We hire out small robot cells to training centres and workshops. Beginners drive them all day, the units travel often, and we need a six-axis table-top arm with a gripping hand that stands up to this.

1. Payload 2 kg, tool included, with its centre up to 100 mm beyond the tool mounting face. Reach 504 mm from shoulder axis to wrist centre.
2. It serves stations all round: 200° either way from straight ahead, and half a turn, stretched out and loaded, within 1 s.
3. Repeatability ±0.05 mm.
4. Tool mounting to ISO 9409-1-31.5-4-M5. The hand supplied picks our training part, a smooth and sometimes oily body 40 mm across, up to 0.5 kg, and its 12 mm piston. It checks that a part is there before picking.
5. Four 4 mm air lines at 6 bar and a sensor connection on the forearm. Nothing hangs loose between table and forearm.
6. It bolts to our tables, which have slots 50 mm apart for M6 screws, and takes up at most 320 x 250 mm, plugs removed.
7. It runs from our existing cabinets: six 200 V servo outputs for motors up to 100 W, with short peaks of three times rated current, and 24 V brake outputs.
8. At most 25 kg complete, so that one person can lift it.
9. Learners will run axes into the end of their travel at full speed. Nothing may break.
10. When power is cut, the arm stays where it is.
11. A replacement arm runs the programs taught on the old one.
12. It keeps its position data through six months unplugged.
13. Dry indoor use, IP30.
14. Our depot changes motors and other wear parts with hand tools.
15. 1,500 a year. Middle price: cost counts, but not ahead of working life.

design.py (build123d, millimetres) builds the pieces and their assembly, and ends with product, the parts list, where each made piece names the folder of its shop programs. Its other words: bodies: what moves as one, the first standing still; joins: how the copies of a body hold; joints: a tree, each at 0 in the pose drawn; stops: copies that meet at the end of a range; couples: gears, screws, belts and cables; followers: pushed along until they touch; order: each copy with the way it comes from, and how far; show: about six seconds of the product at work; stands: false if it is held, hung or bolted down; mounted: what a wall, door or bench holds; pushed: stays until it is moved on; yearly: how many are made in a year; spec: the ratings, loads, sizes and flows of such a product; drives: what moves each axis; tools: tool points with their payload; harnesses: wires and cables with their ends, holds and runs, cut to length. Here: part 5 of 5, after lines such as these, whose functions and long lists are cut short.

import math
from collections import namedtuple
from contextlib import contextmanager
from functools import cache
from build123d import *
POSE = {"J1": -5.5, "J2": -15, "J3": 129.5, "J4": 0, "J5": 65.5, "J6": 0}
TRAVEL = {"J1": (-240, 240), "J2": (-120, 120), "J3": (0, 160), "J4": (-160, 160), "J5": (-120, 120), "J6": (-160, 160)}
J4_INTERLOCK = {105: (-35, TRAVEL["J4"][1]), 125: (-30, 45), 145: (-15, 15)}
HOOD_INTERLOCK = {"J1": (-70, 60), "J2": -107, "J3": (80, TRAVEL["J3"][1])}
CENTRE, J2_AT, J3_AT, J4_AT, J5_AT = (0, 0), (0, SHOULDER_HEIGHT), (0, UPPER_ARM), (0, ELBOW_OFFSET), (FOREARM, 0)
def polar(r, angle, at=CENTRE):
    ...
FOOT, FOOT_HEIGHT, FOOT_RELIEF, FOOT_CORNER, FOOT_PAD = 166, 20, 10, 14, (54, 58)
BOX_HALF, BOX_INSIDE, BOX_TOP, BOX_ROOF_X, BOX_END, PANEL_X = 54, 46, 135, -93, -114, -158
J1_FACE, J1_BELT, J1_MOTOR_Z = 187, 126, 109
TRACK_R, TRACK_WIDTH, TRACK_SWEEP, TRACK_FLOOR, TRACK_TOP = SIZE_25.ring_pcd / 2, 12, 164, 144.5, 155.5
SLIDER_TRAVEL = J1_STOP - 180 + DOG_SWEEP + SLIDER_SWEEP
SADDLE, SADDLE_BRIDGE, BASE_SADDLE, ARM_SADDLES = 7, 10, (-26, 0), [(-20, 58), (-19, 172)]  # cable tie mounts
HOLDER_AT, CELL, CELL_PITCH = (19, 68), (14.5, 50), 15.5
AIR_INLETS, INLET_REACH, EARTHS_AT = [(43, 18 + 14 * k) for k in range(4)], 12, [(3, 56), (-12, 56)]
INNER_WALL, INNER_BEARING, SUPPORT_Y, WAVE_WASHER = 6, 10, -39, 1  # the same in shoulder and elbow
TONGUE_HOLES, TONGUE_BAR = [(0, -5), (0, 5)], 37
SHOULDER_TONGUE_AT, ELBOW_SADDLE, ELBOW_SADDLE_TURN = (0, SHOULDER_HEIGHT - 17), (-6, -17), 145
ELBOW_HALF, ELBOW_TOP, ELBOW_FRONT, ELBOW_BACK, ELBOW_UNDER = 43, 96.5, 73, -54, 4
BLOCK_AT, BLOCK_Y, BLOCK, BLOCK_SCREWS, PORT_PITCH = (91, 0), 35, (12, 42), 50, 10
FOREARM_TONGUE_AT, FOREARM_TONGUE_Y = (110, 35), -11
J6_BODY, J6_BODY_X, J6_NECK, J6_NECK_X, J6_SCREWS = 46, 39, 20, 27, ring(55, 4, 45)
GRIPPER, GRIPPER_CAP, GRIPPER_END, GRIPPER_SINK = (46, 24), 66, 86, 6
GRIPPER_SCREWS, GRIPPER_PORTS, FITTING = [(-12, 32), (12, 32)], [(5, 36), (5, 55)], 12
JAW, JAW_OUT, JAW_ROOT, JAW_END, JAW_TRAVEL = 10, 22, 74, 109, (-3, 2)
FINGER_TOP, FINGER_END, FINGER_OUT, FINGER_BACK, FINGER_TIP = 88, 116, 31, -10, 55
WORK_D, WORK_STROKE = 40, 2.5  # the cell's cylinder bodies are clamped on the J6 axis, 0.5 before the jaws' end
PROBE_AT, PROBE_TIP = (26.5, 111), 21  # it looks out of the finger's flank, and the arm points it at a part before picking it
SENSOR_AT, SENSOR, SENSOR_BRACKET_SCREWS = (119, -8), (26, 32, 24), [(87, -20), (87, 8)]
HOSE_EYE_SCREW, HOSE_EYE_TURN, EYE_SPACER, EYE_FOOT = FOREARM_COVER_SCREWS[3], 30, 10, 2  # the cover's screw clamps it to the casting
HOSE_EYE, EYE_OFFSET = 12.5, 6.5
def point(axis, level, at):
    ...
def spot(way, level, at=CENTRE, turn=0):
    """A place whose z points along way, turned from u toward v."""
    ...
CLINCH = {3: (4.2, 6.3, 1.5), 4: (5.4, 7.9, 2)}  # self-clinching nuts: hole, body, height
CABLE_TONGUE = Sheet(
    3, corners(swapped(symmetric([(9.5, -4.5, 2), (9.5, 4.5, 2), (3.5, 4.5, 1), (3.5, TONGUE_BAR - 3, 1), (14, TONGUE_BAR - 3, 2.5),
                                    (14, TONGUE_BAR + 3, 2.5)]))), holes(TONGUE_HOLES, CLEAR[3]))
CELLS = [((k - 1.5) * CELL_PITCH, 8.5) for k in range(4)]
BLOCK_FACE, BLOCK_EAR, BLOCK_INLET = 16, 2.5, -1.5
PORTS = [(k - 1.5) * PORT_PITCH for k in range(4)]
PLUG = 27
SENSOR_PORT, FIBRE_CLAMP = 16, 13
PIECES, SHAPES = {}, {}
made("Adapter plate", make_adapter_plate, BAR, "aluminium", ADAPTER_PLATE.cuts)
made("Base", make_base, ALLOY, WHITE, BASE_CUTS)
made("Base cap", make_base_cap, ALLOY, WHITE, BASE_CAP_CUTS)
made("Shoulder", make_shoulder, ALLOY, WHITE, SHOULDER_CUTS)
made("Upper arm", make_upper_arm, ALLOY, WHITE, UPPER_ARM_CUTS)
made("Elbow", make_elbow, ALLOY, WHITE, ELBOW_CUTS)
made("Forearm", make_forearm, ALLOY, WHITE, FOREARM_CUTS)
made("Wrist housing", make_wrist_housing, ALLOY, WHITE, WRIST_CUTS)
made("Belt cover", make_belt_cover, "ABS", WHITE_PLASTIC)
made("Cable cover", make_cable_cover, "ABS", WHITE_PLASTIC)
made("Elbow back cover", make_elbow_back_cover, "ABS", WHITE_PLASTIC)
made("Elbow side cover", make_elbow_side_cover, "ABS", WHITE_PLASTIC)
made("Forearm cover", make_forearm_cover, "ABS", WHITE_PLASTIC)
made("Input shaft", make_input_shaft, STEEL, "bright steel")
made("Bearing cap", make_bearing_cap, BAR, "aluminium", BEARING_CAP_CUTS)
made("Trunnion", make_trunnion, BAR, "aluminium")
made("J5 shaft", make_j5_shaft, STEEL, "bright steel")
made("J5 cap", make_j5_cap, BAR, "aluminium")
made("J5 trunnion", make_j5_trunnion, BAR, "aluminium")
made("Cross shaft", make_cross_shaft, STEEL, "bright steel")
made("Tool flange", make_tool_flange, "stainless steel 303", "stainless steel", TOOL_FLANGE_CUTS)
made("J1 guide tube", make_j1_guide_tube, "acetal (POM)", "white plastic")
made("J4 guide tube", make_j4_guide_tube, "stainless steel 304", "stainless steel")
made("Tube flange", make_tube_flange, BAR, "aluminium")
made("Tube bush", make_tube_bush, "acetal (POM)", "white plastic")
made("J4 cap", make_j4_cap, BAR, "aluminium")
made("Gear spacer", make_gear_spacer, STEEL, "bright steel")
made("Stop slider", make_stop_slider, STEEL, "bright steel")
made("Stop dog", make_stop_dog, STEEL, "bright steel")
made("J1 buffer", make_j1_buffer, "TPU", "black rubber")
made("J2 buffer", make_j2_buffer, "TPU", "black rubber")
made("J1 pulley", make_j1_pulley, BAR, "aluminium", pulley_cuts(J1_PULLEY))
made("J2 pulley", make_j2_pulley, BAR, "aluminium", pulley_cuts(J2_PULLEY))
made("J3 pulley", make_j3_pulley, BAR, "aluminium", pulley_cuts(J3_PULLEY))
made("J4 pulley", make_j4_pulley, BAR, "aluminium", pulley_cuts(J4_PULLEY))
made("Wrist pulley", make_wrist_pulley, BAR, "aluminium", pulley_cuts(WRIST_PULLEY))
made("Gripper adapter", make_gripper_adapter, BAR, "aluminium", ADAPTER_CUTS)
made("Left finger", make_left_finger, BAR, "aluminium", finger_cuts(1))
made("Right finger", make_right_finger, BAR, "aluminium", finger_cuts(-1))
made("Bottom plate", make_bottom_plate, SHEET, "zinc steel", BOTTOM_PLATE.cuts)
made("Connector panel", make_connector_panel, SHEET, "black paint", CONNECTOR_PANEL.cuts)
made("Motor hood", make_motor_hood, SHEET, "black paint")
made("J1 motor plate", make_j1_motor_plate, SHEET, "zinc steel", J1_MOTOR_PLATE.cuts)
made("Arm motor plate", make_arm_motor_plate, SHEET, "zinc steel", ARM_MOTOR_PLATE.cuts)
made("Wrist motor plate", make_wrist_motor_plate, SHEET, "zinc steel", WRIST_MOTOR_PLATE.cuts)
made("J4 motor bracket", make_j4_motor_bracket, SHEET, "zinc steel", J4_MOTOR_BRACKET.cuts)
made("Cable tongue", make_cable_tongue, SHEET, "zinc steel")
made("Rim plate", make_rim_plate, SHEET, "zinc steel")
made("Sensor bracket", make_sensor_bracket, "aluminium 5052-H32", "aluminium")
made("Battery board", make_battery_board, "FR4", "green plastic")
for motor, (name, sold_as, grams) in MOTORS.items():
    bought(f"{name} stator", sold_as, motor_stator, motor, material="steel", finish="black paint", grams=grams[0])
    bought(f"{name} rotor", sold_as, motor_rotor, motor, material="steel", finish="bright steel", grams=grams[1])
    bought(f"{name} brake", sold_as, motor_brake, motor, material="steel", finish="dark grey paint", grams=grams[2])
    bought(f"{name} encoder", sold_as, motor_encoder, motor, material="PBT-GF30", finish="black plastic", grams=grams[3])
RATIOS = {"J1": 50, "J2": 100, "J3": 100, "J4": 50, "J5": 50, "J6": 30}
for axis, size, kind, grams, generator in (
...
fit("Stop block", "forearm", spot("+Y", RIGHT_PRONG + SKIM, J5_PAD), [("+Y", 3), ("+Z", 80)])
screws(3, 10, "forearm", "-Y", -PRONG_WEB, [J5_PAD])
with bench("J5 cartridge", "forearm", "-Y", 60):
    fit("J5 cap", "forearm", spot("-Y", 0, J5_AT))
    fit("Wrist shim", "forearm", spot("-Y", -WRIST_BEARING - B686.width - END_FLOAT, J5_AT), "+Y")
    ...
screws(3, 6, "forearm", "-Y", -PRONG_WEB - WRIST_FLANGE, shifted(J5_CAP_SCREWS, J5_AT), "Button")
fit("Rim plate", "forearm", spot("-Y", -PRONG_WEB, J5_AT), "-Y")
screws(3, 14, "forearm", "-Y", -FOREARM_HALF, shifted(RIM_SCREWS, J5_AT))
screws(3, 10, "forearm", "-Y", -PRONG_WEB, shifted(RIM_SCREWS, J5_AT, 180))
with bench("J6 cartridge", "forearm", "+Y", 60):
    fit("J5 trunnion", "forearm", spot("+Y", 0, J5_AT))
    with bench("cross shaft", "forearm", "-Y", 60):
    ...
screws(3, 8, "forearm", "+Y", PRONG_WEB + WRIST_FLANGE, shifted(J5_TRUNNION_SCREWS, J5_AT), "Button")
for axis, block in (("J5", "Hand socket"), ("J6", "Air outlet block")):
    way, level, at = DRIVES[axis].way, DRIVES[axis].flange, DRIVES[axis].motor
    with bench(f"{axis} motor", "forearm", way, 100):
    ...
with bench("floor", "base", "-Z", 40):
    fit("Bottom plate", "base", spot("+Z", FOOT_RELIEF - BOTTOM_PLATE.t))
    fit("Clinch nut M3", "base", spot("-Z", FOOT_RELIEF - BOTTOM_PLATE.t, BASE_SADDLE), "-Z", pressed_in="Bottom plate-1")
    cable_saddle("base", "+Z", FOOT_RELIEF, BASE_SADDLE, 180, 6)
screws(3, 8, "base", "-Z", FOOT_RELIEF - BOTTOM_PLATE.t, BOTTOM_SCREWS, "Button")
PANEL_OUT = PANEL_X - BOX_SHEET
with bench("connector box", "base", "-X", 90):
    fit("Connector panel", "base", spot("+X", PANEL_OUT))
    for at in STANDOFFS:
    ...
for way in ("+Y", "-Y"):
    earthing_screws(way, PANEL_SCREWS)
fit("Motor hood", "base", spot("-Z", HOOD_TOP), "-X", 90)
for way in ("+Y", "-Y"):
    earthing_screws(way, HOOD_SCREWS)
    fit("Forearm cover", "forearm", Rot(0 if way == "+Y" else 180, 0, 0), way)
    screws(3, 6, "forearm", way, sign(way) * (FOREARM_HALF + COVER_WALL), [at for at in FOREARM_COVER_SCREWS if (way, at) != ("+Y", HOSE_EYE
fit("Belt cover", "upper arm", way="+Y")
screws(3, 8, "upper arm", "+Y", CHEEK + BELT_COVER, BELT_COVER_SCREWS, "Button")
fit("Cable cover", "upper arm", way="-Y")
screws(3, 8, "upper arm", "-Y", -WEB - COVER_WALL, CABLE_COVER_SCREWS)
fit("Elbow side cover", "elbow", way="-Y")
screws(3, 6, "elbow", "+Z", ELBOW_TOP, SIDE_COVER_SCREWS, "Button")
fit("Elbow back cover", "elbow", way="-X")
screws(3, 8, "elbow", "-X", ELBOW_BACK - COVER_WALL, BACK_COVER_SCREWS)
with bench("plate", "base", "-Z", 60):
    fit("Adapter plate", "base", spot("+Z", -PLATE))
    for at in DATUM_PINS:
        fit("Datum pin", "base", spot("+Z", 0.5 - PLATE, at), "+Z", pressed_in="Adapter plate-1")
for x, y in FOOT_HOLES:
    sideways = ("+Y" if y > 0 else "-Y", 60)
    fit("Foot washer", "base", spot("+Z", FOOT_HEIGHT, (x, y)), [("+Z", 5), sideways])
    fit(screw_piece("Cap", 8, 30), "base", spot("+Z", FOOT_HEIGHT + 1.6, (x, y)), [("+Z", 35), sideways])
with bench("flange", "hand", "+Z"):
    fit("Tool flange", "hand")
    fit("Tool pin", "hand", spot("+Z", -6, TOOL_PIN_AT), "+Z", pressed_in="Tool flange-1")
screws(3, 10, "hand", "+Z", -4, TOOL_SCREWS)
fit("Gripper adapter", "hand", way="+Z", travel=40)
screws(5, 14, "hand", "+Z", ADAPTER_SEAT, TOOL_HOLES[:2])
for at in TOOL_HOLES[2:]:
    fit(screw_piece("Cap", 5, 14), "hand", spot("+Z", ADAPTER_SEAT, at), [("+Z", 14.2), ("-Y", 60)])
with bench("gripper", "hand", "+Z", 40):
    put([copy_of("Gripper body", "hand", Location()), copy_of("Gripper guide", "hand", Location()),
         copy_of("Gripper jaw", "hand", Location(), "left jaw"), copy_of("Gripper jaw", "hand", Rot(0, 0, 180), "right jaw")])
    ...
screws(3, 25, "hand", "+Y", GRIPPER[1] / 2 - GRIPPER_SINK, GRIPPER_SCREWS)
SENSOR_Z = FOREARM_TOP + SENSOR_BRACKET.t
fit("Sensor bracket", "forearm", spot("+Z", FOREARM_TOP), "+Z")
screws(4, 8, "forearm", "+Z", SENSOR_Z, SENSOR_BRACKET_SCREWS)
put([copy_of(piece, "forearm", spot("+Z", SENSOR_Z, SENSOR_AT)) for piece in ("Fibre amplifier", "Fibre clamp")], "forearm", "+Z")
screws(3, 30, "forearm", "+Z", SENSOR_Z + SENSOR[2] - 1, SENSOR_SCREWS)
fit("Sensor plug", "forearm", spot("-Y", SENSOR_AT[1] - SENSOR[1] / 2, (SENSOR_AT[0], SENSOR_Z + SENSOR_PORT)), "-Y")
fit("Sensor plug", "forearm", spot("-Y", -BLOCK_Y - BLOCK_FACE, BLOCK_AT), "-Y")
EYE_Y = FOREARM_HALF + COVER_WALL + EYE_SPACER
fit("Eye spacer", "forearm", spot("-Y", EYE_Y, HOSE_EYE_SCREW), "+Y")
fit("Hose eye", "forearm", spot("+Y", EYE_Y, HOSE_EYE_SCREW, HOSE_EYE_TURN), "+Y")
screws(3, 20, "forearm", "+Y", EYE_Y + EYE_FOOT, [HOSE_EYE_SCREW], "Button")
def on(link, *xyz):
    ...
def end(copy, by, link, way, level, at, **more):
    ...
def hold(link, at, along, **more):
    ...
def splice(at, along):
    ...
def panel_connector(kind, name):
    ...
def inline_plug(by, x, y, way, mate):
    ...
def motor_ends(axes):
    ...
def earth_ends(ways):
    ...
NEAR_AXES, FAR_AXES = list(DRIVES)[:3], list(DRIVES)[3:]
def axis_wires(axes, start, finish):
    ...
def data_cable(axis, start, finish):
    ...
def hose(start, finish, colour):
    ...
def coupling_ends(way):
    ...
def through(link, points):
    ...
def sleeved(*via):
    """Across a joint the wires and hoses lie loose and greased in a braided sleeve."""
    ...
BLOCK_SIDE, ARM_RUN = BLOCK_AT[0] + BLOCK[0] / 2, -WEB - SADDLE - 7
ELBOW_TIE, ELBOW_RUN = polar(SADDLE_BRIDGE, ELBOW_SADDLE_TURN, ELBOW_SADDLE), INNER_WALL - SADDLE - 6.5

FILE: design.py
SENSOR_CORES = [("+24V", "1", "brown", 0.1), ("0V", "3", "blue", 0.1), ("part seen", "4", "black", 0.01)]
EARTH_WIRE, FAR_EARTHS = "AWG20 green-yellow PTFE flex", {"elbow": "CN3.13", "forearm": "CN3.14"}
PLUG_PAIRS = {"CN3": ("Micro-Fit 2x7", -8, -61), "CN4": ("DF11 2x15", -7, -71)}
PANEL_LOOP = [(-76, 30, 48), (-52, 40, 80), (-28, 48, 66), (-42, 42, 38), (-62, 16, 30)]
J1_COIL = [(10, -14, 28), (48, 0, 34), (42, 40, 40), (4, 50, 46), (-16, 24, 54), (-3, 2, 80), (0, 0, 120), (0, 0, 200)]
# At J2 and J3 the bundle lies in a coil about the axis, which winds up and opens with the joint instead of twisting.
J2_COIL = through("shoulder", [(-18, -10, 280), (-20, -14, 310), (6, -24, 312)]) + through("upper arm", [(17, -44, 0), (8, -65, -28), (-28, -68, -20), (-28, -66, 22)])
J3_COIL = through("upper arm", [(-22, -65, 215), (-12, -64, 246), (12, -50, 240)]) + through("elbow", [(12, -32, -4), (6, -18, -16)])
# Behind J4 it runs once round the inside of the elbow's barrel, the widest bend that the casting has room for; the tube turns with it.
J4_LOOP = [(-19, -7, 8), (-3, -7, 19), (22, -8, 11), (27, -9, -12), (2, -9, -31), (-28, -8, -17), (-38, -7, 15), (-30, -3, 41), (-8, 0, 50), (10, 0, 50), (98, 0, 50)]
BASE_HARNESS = {
    "name": "Base", "after": BASE_WIRED,
    "ends": {
        "CN1": panel_connector("Power", "CN1"), "CN2": panel_connector("Signal", "CN2"),
        **{name: inline_plug(*plug, "-Z", f"Forearm.{name}") for name, plug in PLUG_PAIRS.items()},
        **{name: {**end(copy, "ring M4", "base", "+X", PANEL_X + CLINCH[4][2], at), "out": toward("base", "-Z"), "row": toward("base", "+X")}
           for name, copy, at in zip(("panel earth", "screen earth"), PANEL_EARTHS, EARTHS_AT)},
        "earths": splice((-141, 6, 24), (1, 1, 0)), "screens": splice((-143, -14, 24), (1, -1, 0)), "returns": splice((-130, -35, 68), (0, 0, -1)),
        "backup": {"board": "Battery board-1", "ref": "J5"},
        **{f"in{k}": end(f"Air inlet-{k}", "fitting", "base", "+X", PANEL_OUT + INLET_REACH, at) for k, at in enumerate(AIR_INLETS, 1)},
        **motor_ends(NEAR_AXES), **earth_ends({"shoulder": "-Z", "upper arm": "+Z"}), **coupling_ends("-Z")},
    "holds": {
        "power": hold("base", (-108, 37, 39), (1, 0, 0)),
        "signal": hold("base", (-108, -36, 42), (1, 0, 0)),
        "floor": hold("base", (BASE_SADDLE[0] - SADDLE_BRIDGE, 0, FOOT_RELIEF + SADDLE + 7.5), (1, 0, 0), tie="Cable saddle-4", after="@floor"),
        "shoulder": hold("shoulder", (0, INNER_WALL - CABLE_TONGUE.t - 7.5, 247), (0, 0, 1), tie="Cable tongue-1", after="Cable tongue-1"),
        "low": hold("upper arm", (ARM_SADDLES[0][0], ARM_RUN, ARM_SADDLES[0][1] + SADDLE_BRIDGE), (0, 0, 1), tie="Cable saddle-1")},
    "runs": [
        ["CN1", 44, "power"], ["panel earth", 30, "earths", 50, "power"], *[[f"in{k}", length, "power"] for k, length in enumerate((48, 43, 43, 48), 1)],
        ["CN2", 42, "signal"], ["screen earth", 28, "screens", 50, "signal"], ["backup", 20, "returns", 38, "signal"],
        # Two loops in the drum let the panel be drawn out and laid down for wiring.
        *[[side, 200, *[on("base", x, s * y, z) for x, y, z in PANEL_LOOP], "floor"] for side, s in (("power", 1), ("signal", -1))],
        ["J1M", 140, on("base", -104, -22, 15), on("base", -100, -30, 24), on("base", -75, -10, 25), "floor"],
        ["J1E", 150, on("base", -116, 24, 14), on("base", -104, 38, 14), on("base", -62, 12, 24), "floor"],
        sleeved("floor", 495, *through("base", J1_COIL), "shoulder"), sleeved("shoulder", 290, *J2_COIL, "low"),
        ["shoulder", 50, "shoulder earth"], ["low", 48, "upper arm earth"],
        *[["low", length, on("upper arm", x, -52, z), plug] for plug, x, z, length in (("J2M", -2, 98, 64), ("J2E", -10, 96, 66), ("J3M", -24, 106, 72), ("J3E", -19, 108, 74))],
        ["low", 43, "CN3"], ["low", 48, "CN4"], *[["low", length, f"air{k}"] for k, length in enumerate((37, 42, 42, 37), 1)]],
    "wires": [["PE", "CN1.23", "earths.1", "0.75 mm2 green-yellow"], ["PE", "earths.1", "panel earth.1", "0.75 mm2 green-yellow"],
              *[["PE", "earths.1", pin, EARTH_WIRE] for pin in ("shoulder earth.1", "upper arm earth.1", *FAR_EARTHS.values())],
              ["screen", "screens.1", "screen earth.1", "AWG20 green PTFE flex"], ["GND", "backup.7", "returns.1", "AWG28 black PTFE flex", 0.001],
              *[["screen", f"CN2.{29 + n}", "screens.1", "AWG26 green PTFE flex"] for n in range(len(DRIVES))],
              *axis_wires(NEAR_AXES, "panel", "motor"), *axis_wires(FAR_AXES, "panel", "arm"),
              *[[net, f"CN2.{25 + k}", f"CN4.{28 + k}", f"AWG28 {colour} PTFE flex", amps] for k, (net, _, colour, amps) in enumerate(SENSOR_CORES)]],
    "cables": [*[data_cable(axis, "panel", "motor" if axis in NEAR_AXES else "arm") for axis in DRIVES], *[hose(f"in{k}", f"air{k}", "black") for k in range(1, 5)]]}
FOREARM_HARNESS = {
    "name": "Forearm", "after": LAST_INSIDE,
    "ends": {
        **{name: inline_plug(*plug, "+Z", f"Base.{name}") for name, plug in PLUG_PAIRS.items()},
        **motor_ends(FAR_AXES), **earth_ends({"elbow": "-X", "forearm": "+Z"}), **coupling_ends("+Z"),
        **{f"out{k}": end("Air outlet block-1", "fitting", "forearm", "+X", BLOCK_SIDE, (BLOCK_Y + BLOCK_INLET, z)) for k, z in enumerate(PORTS, 1)},
        "hand": end("Hand socket-1", "JST GH 8", "forearm", "+X", BLOCK_SIDE, (-BLOCK_Y - BLOCK_INLET, 0), row=toward("forearm", "+Z"))},
    "holds": {
        "high": hold("upper arm", (ARM_SADDLES[1][0], ARM_RUN, ARM_SADDLES[1][1] - SADDLE_BRIDGE), (0, 0, 1), tie="Cable saddle-2"),
        "elbow": hold("elbow", point("Y", ELBOW_RUN, ELBOW_TIE), point("Y", 0, polar(1, ELBOW_SADDLE_TURN)), tie="Cable saddle-3"),
        "forearm": hold("forearm", (FOREARM_TONGUE_AT[0] + 7, FOREARM_TONGUE_Y + 6, FOREARM_TONGUE_AT[1] - TONGUE_BAR), (1, 0, 0), tie="Cable tongue-2")},
    "runs": [
        ["CN3", 43, "high"], ["CN4", 48, "high"], *[[f"air{k}", length, "high"] for k, length in enumerate((38, 43, 43, 38), 1)],
        sleeved("high", 196, *J3_COIL, "elbow"),
        sleeved("elbow", 396, *through("elbow", J4_LOOP), "forearm"),
        ["elbow", 42, "elbow earth"], ["forearm", 43, "forearm earth"],
        *[["elbow", length, on("elbow", -28, -18, 24), on("elbow", -36, -14, z - 14), plug] for plug, z, length in (("J4M", 67, 102), ("J4E", 78, 113))],
        *[["forearm", length, on("forearm", 128, 18, z), f"out{k}"] for k, (z, length) in enumerate(zip(PORTS, (78, 74, 74, 78)), 1)],
        ["forearm", 63, on("forearm", 128, -18, 0), "hand"],
        *[["forearm", length, on("forearm", 130, 8, -24), on("forearm", 145, 33, -27), plug] for plug, length in (("J5M", 92), ("J5E", 112))],
        *[["forearm", length, on("forearm", 128, -6, 14), on("forearm", 145, -8, 31), on("forearm", 172, -14, 32), on("forearm", x, -36, 30), plug]
          for plug, x, length in (("J6M", 182, 128), ("J6E", 190, 148))]],
    "wires": [*[["PE", pin, f"{link} earth.1", EARTH_WIRE] for link, pin in FAR_EARTHS.items()], *axis_wires(FAR_AXES, "arm", "motor"),
              *[[net, f"CN4.{28 + k}", f"hand.{pin}", f"AWG28 {colour} PTFE flex", amps] for k, (net, pin, colour, amps) in enumerate(SENSOR_CORES)]],
    "cables": [*[data_cable(axis, "arm", "motor") for axis in FAR_AXES], *[hose(f"air{k}", f"out{k}", "black") for k in range(1, 5)]]}
CELL_LEADS = [{
    "name": f"Cell {k}", "after": "Backup cell-4",
    "ends": {"cell": end(f"Backup cell-{k}", "lead", "base", "+Z", HOLDER_AT[1] + 2 + CELL[1], (PANEL_X + x + 4, HOLDER_AT[0] + y - 4.5)),
             "board": {"board": "Battery board-1", "ref": f"J{k}", "keyed": "any cell fits any socket"}},
    "runs": [["cell", 20 + 18 * k, on("base", PANEL_X + 17, HOLDER_AT[0] + y - 6, 124), on("base", PANEL_X + 21, HOLDER_AT[0] + y - 11, 119), on("base", PANEL_X + 23, -20, 118), "board"]],
    "wires": [[f"CELL{k}", "cell.1", "board.1", "AWG28 red", 0.001], ["GND", "cell.2", "board.2", "AWG28 black", 0.001]]} for k, (y, x) in enumerate(CELLS, 1)]
SENSOR_LEAD = {
    "name": "Sensor lead",
    "ends": {"sensor": end("Fibre amplifier-1", "M8 4", "forearm", "-Y", SENSOR_AT[1] - SENSOR[1] / 2 - PLUG, (SENSOR_AT[0], SENSOR_Z + SENSOR_PORT), drawn="Sensor plug-1"),
             "arm": end("Hand socket-1", "M8 8", "forearm", "-Y", -BLOCK_Y - BLOCK_FACE - PLUG, BLOCK_AT, drawn="Sensor plug-2")},
    "runs": [["sensor", 135, on("forearm", 105, -110, 34), "arm"]],
    "cables": [{"kind": "3x0.14 grey sensor cable", "d": 3.5, "from": "arm", "to": "sensor", "cores": [[net, pin, pin, *rest] for net, pin, *rest in SENSOR_CORES]}]}
HOSE_LOOP = [(62, 150, -15), (98, 150, -31), (166, 85, -25),  # it slides through the eye as the wrist turns
             *[(x, EYE_Y + HOSE_EYE, z) for x, z in (polar(EYE_OFFSET + d, HOSE_EYE_TURN, HOSE_EYE_SCREW) for d in (-12, 12))]]
HAND_LOOP = [(70, 55, -8), (80, 88, 42), (86, 76, 84), (88, 32, 96)]  # wide enough for the whole travel of J5 and J6
HAND_HOSES = {
    "name": "Hand hoses",
    "ends": {**{f"port{k}": end("Air outlet block-1", "fitting", "forearm", "+Y", BLOCK_Y + BLOCK_FACE + 2, (BLOCK_AT[0], PORTS[-k])) for k in (1, 2)},
             **{f"jaw{k}": end(f"Gripper fitting-{k}", "fitting", "hand", "+X", GRIPPER[0] / 2 + FITTING, at) for k, at in enumerate(GRIPPER_PORTS, 1)},
             "lamp": end("Fibre clamp-1", "lead", "forearm", "+Y", SENSOR_AT[1] + SENSOR[1] / 2 + FIBRE_CLAMP, (SENSOR_AT[0], SENSOR_Z + SENSOR_PORT)),
             "probe": end("Fibre probe-1", "lead", "hand", "-Y", FINGER_BACK - 6, PROBE_AT, fitted_in_place=True)},
    "holds": {"top": hold("forearm", (70, 112, 10), (-0.4, 0.9, -0.2)), "foot": hold("hand", (86, 8, 72), (0.1, -0.35, -0.9))},
    "runs": [["port1", 64, "top"], ["port2", 64, "top"], ["lamp", 140, on("forearm", 92, 66, 58), "top"],
             {"via": ["top", 620, *[on("forearm", *p) for p in HOSE_LOOP], *[on("hand", *p) for p in HAND_LOOP], "foot"], "cover": "blue spiral"},
             ["foot", 72, "jaw1"], ["foot", 62, "jaw2"], ["foot", 160, on("hand", 40, -45, 70), "probe"]],
    # The fibre is of the many-cored kind for moving parts, which bends on 4; sending and receiving cores share one jacket
    "cables": [hose("port1", "jaw2", "blue"), hose("port2", "jaw1", "black"), {"kind": "black high-flex plastic fibre", "d": 2.2, "from": "lamp", "to": "probe"}]}
HARNESSES = [BASE_HARNESS, FOREARM_HARNESS, *CELL_LEADS, SENSOR_LEAD, HAND_HOSES]


@cache
def shape_of(piece):
    make, sizes = SHAPES[piece]
    return make(*sizes)

def placed(piece):
    return [place * shape_of(piece) for place in COPIES[piece]]


if __name__ == "__main__":
    assembly = Compound(children=[
        *placed("Adapter plate"),  # Adapter plate
        *placed("Base"),  # Base
        *placed("Base cap"),  # Base cap
        *placed("Shoulder"),  # Shoulder
        *placed("Upper arm"),  # Upper arm
        *placed("Elbow"),  # Elbow
        *placed("Forearm"),  # Forearm
        *placed("Wrist housing"),  # Wrist housing
        *placed("Belt cover"),  # Belt cover
        *placed("Cable cover"),  # Cable cover
        *placed("Elbow back cover"),  # Elbow back cover
        *placed("Elbow side cover"),  # Elbow side cover
        *placed("Forearm cover"),  # Forearm cover
        *placed("Input shaft"),  # Input shaft
        *placed("Bearing cap"),  # Bearing cap
        *placed("Trunnion"),  # Trunnion
        *placed("J5 shaft"),  # J5 shaft
        *placed("J5 cap"),  # J5 cap
        *placed("J5 trunnion"),  # J5 trunnion
        *placed("Cross shaft"),  # Cross shaft
        *placed("Tool flange"),  # Tool flange
        *placed("J1 guide tube"),  # J1 guide tube
        *placed("J4 guide tube"),  # J4 guide tube
        *placed("Tube flange"),  # Tube flange
        *placed("Tube bush"),  # Tube bush
        *placed("J4 cap"),  # J4 cap
        *placed("Gear spacer"),  # Gear spacer
        *placed("Stop slider"),  # Stop slider
        *placed("Stop dog"),  # Stop dog
        *placed("J1 buffer"),  # J1 buffer
        *placed("J2 buffer"),  # J2 buffer
        *placed("J1 pulley"),  # J1 pulley
        *placed("J2 pulley"),  # J2 pulley
        *placed("J3 pulley"),  # J3 pulley
        *placed("J4 pulley"),  # J4 pulley
        *placed("Wrist pulley"),  # Wrist pulley
        *placed("Gripper adapter"),  # Gripper adapter
        *placed("Left finger"),  # Left finger
        *placed("Right finger"),  # Right finger
        *placed("Bottom plate"),  # Bottom plate
        *placed("Connector panel"),  # Connector panel
        *placed("Motor hood"),  # Motor hood
        *placed("J1 motor plate"),  # J1 motor plate
        *placed("Arm motor plate"),  # Arm motor plate
        *placed("Wrist motor plate"),  # Wrist motor plate
        *placed("J4 motor bracket"),  # J4 motor bracket
        *placed("Cable tongue"),  # Cable tongue
        *placed("Rim plate"),  # Rim plate
        *placed("Sensor bracket"),  # Sensor bracket
        *placed("Battery board"),  # Battery board
        *placed("Arm motor stator"),  # Arm motor stator
        *placed("Arm motor rotor"),  # Arm motor rotor
        *placed("Arm motor brake"),  # Arm motor brake
        *placed("Arm motor encoder"),  # Arm motor encoder
        *placed("Elbow motor stator"),  # Elbow motor stator
        *placed("Elbow motor rotor"),  # Elbow motor rotor
        *placed("Elbow motor brake"),  # Elbow motor brake
        *placed("Elbow motor encoder"),  # Elbow motor encoder
        *placed("Wrist motor stator"),  # Wrist motor stator
        *placed("Wrist motor rotor"),  # Wrist motor rotor
        *placed("Wrist motor brake"),  # Wrist motor brake
        *placed("Wrist motor encoder"),  # Wrist motor encoder
        *placed("J1 flexspline"),  # J1 flexspline
        *placed("J1 circular spline"),  # J1 circular spline
        *placed("J1 wave generator"),  # J1 wave generator
        *placed("J2 flexspline"),  # J2 flexspline
        *placed("J2 circular spline"),  # J2 circular spline
        *placed("J2 wave generator"),  # J2 wave generator
        *placed("J3 flexspline"),  # J3 flexspline
        *placed("J3 circular spline"),  # J3 circular spline
        *placed("J3 wave generator"),  # J3 wave generator
        *placed("J4 flexspline"),  # J4 flexspline
        *placed("J4 circular spline"),  # J4 circular spline
        *placed("J4 wave generator"),  # J4 wave generator
        *placed("J5 flexspline"),  # J5 flexspline
        *placed("J5 circular spline"),  # J5 circular spline
        *placed("J5 wave generator"),  # J5 wave generator
        *placed("J6 circular spline"),  # J6 circular spline
        *placed("J6 flexspline"),  # J6 flexspline
        *placed("J6 wave generator"),  # J6 wave generator
        *placed("J1 belt"),  # J1 belt
        *placed("J1 motor pulley"),  # J1 motor pulley
        *placed("J2 belt"),  # J2 belt
        *placed("Arm motor pulley"),  # Arm motor pulley
        *placed("J3 belt"),  # J3 belt
        *placed("J4 belt"),  # J4 belt
        *placed("J4 motor pulley"),  # J4 motor pulley
        *placed("J5 belt"),  # J5 belt
        *placed("Wrist motor pulley"),  # Wrist motor pulley
        *placed("J6 belt"),  # J6 belt
        *placed("Mitre gear"),  # Mitre gear
        *placed("Bearing 626 outer ring"),  # Bearing 626 outer ring
        *placed("Bearing 626 inner ring"),  # Bearing 626 inner ring
        *placed("Bearing 684 outer ring"),  # Bearing 684 outer ring
        *placed("Bearing 684 inner ring"),  # Bearing 684 inner ring
        *placed("Bearing 686 outer ring"),  # Bearing 686 outer ring
        *placed("Bearing 686 inner ring"),  # Bearing 686 inner ring
        *placed("Bearing 688 outer ring"),  # Bearing 688 outer ring
        *placed("Bearing 688 inner ring"),  # Bearing 688 inner ring
        *placed("Bearing 6704 outer ring"),  # Bearing 6704 outer ring
        *placed("Bearing 6704 inner ring"),  # Bearing 6704 inner ring
        *placed("Bearing 6800 outer ring"),  # Bearing 6800 outer ring
        *placed("Bearing 6800 inner ring"),  # Bearing 6800 inner ring
        *placed("Bearing 6805 outer ring"),  # Bearing 6805 outer ring
        *placed("Bearing 6805 inner ring"),  # Bearing 6805 inner ring
        *placed("Bearing 6808 outer ring"),  # Bearing 6808 outer ring
        *placed("Bearing 6808 inner ring"),  # Bearing 6808 inner ring
        *placed("Bearing 6812 outer ring"),  # Bearing 6812 outer ring
        *placed("Bearing 6812 inner ring"),  # Bearing 6812 inner ring
        *placed("Trunnion wave washer"),  # Trunnion wave washer
        *placed("Arm shim"),  # Arm shim
        *placed("Wrist shim"),  # Wrist shim
        *placed("Gear shim"),  # Gear shim
        *placed("Lip seal"),  # Lip seal
        *placed("Wrist lip seal"),  # Wrist lip seal
        *placed("Cross shaft seal"),  # Cross shaft seal
        *placed("J1 seal"),  # J1 seal
        *placed("J4 seal"),  # J4 seal
        *placed("O-ring"),  # O-ring
        *placed("Wrist O-ring"),  # Wrist O-ring
        *placed("Motor key"),  # Motor key
        *placed("Arm key"),  # Arm key
        *placed("Wrist key"),  # Wrist key
        *placed("Grease nipple"),  # Grease nipple
        *placed("Datum pin"),  # Datum pin
        *placed("Tool pin"),  # Tool pin
        *placed("Cap dowel"),  # Cap dowel
        *placed("Foot washer"),  # Foot washer
        *placed("Stop pad"),  # Stop pad
        *placed("Stop block"),  # Stop block
        *placed("Cable saddle"),  # Cable saddle
        *placed("Cable bush"),  # Cable bush
        *placed("Access plug"),  # Access plug
        *placed("Hose eye"),  # Hose eye
        *placed("Eye spacer"),  # Eye spacer
        *placed("Power connector"),  # Power connector
        *placed("Signal connector"),  # Signal connector
        *placed("Earthing screw M3x8"),  # Earthing screw M3x8
        *placed("Air inlet"),  # Air inlet
        *placed("Inlet nut"),  # Inlet nut
        *placed("Lock nut"),  # Lock nut
        *placed("Clinch nut M3"),  # Clinch nut M3
        *placed("Clinch nut M4"),  # Clinch nut M4
        *placed("Standoff"),  # Standoff
        *placed("Cell holder"),  # Cell holder
        *placed("Backup cell"),  # Backup cell
        *placed("Air outlet block"),  # Air outlet block
        *placed("Air coupling"),  # Air coupling
        *placed("Hand socket"),  # Hand socket
        *placed("Sensor plug"),  # Sensor plug
        *placed("Fibre amplifier"),  # Fibre amplifier
        *placed("Fibre clamp"),  # Fibre clamp
        *placed("Fibre probe"),  # Fibre probe
        *placed("Gripper body"),  # Gripper body
        *placed("Gripper guide"),  # Gripper guide
        *placed("Gripper jaw"),  # Gripper jaw
        *placed("Gripper fitting"),  # Gripper fitting
        *placed("Cap screw M3x12"),  # Cap screw M3x12
        *placed("Cap screw M5x10"),  # Cap screw M5x10
        *placed("Cap screw M4x20"),  # Cap screw M4x20
        *placed("Set screw M3x4"),  # Set screw M3x4
        *placed("Cap screw M4x12"),  # Cap screw M4x12
        *placed("Cap screw M4x10"),  # Cap screw M4x10
        *placed("Button screw M3x8"),  # Button screw M3x8
        *placed("Cap screw M3x16"),  # Cap screw M3x16
        *placed("Button screw M3x5"),  # Button screw M3x5
        *placed("Set screw M4x4"),  # Set screw M4x4
        *placed("Button screw M4x25"),  # Button screw M4x25
        *placed("Cap screw M5x20"),  # Cap screw M5x20
        *placed("Cap screw M3x10"),  # Cap screw M3x10
        *placed("Button screw M3x6"),  # Button screw M3x6
        *placed("Cap screw M3x25"),  # Cap screw M3x25
        *placed("Cap screw M3x8"),  # Cap screw M3x8
        *placed("Cap screw M3x20"),  # Cap screw M3x20
        *placed("Cap screw M3x14"),  # Cap screw M3x14
        *placed("Cap screw M4x5"),  # Cap screw M4x5
        *placed("Cap screw M3x6"),  # Cap screw M3x6
        *placed("Cap screw M8x30"),  # Cap screw M8x30
        *placed("Cap screw M5x14"),  # Cap screw M5x14
        *placed("Cap screw M4x16"),  # Cap screw M4x16
        *placed("Cap screw M4x8"),  # Cap screw M4x8
        *placed("Cap screw M3x30"),  # Cap screw M3x30
        *placed("Button screw M3x20"),  # Button screw M3x20
    ])


def hinge(name, on, moves, link, way, at=CENTRE, level=0, **more):
    return {"name": name, "type": "hinge", "on": on, "moves": moves, "at": (FRAME[link] * spot(way, level, at)).position, "axis": toward(link, way), **more}


def main_axis(name, on, moves, way, level=0):
    return hinge(name, on, moves, moves, way, level=level, range=[end - POSE[name] for end in TRAVEL[name]])


def stage_hinges(axis):
    drive = DRIVES[axis]
    way, driven = "+" + drive.way[1], "J6 cross shaft" if axis == "J6" else f"{axis} input"
    return [hinge(driven, "wrist" if axis == "J6" else drive.link, driven, drive.link, way, drive.driven, drive.belt),
            hinge(f"{axis} rotor", drive.link, f"{axis} rotor", drive.link, way, drive.motor, drive.flange)]


def stage_couples(axis):
    """With the flexspline as output the input runs backward; with the circular spline, forward and one turn more."""
    ratio = {"J1": -RATIOS[axis], "J2": -RATIOS[axis] - 1, "J6": -RATIOS[axis]}.get(axis, RATIOS[axis] + 1)
    driven = "J6 cross shaft" if axis == "J6" else f"{axis} input"
    pulleys = [next(name for name in BODIES[body] if "pulley" in name) for body in (f"{axis} rotor", driven)]
    output = f"{axis} flexspline-1" if axis in ("J1", "J2", "J6") else f"{axis} circular spline-1"
    return [{"follows": f"{axis} input", "drive": axis, "ratio": ratio, "between": [f"{axis} wave generator-1", output], "unit": True},
            *[{"follows": driven, "drive": "J6 input", "ratio": -1, "between": ["Mitre gear-2", "Mitre gear-1"]}] * (axis == "J6"),
            {"follows": f"{axis} rotor", "drive": driven, "between": pulleys, "belt": f"{axis} belt-1"}]


# Rated and peak N m at the joint: the motor's through belt and reducer at 65 to 70 %, or the reducer's limit; then degrees a second.
# The J4 motor keeps 0.06 N m for the drag of its hollow unit at full speed.
RATINGS = {"J1": (22, 66, 300), "J2": (40, 82, 150), "J3": (21, 54, 300), "J4": (4.4, 13, 450), "J5": (4.4, 12, 450), "J6": (2.6, 7.8, 720)}
product = {
    "name": "Six-axis robot arm, 504 mm reach, with air gripper",
    "yearly": 1500,
    "pieces": PIECES,
    "bodies": BODIES,
    "joins": JOINS,
    "joints": [
        main_axis("J1", "base", "shoulder", "+Z", J1_FACE), main_axis("J2", "shoulder", "upper arm", "+Y"), main_axis("J3", "upper arm", "elbow", "+Y"),
        main_axis("J4", "elbow", "forearm", "+X", ELBOW_FRONT), main_axis("J5", "forearm", "wrist", "+Y"), main_axis("J6", "wrist", "hand", "+Z"),
        hinge("J1 slider", "base", "J1 slider", "base", "+Z", level=TRACK_FLOOR, range=[-SLIDER_TRAVEL, SLIDER_TRAVEL]),
        hinge("J6 input", "wrist", "J6 input", "wrist", "+X", level=J6_BODY_X),
        *[joint for axis in DRIVES for joint in stage_hinges(axis)],
        *[{**hinge(jaw, "hand", jaw, "hand", way, (0, JAW_ROOT), range=JAW_TRAVEL), "type": "slide"} for jaw, way in (("left jaw", "+X"), ("right jaw", "-X"))]],
    "couples": [couple for axis in DRIVES for couple in stage_couples(axis)],
    "followers": [{"joint": "J1 slider", "between": ["Stop slider-1", J1_DOG], "pushed": True}],
    "stops": [{"joint": "J1 slider", "at": s * SLIDER_TRAVEL, "between": ["Stop slider-1", f"J1 buffer-{n}"]} for n, s in ((1, -1), (2, 1))],
    "drives": [
        *[{"joint": axis, "by": [MOTOR_AT[axis][1][part] for part in ("stator", "rotor")], "rated": rated, "peak": peak, "speed": speed, "brake": True,
           **({"with": "J5"} if axis == "J6" else {})} for axis, (rated, peak, speed) in RATINGS.items()],
        *[{"joint": jaw, "by": ["Gripper body-1", f"Gripper jaw-{n}"], "rated": 100, "peak": 100, "speed": 100} for n, jaw in ((1, "left jaw"), (2, "right jaw"))]],
    "interlocks": [
        *[{"joint": "J4", "within": span, "with": "J3", "beyond": fold} for fold, span in J4_INTERLOCK.items()],
        {"joint": "J3", "within": HOOD_INTERLOCK["J3"], "with": "J2", "beyond": HOOD_INTERLOCK["J2"], "while": {"J1": HOOD_INTERLOCK["J1"]}}],
    "tools": [{"on": "Tool flange-1", "at": FRAME["hand"].position, "payload_kg": 2}],
    "harnesses": HARNESSES,
    "order": ORDER,
    "show": [
        {"move": {"J1": -25, "J2": 50, "J3": -22, "J5": -28, "J6": -30, "left jaw": 2, "right jaw": 2}, "seconds": 1.3},
        {"move": {"left jaw": -WORK_STROKE, "right jaw": -WORK_STROKE}, "seconds": 0.4},
        {"move": {"J1": 20, "J2": 20, "J3": -50, "J4": 90, "J5": -20, "J6": 90}, "seconds": 1.4},
        {"move": {"J1": 75, "J2": 55, "J3": -35, "J4": 0, "J5": -20, "J6": 0}, "seconds": 1.4},
        {"move": {"J6": 60}, "seconds": 0.5},
        {"move": {"left jaw": 2, "right jaw": 2}, "seconds": 0.3},
        {"move": {**dict.fromkeys(POSE, 0), "left jaw": 0, "right jaw": 0}, "seconds": 1.3}],
    "stands": False,
    "mounted": ["Adapter plate-1"],
    "spec": {
        "grams": 20600,
        "ip": 30, "mates": [["Tool flange-1", "PCD 31.5"]],
        "loads": [{"on": "Tool flange-1", "newtons": 60, "way": [0, 0, -1], "at": FRAME["hand"].position}],  # the payload, lifted at 2 g
        "flows": [{"of": "air", "bar": 6, "in": on("base", PANEL_OUT - 8, *AIR_INLETS[k + 2]), "out": on("hand", GRIPPER[0] / 2, *port), "bore": 1.5}
                  for k, port in enumerate(GRIPPER_PORTS)]},
}
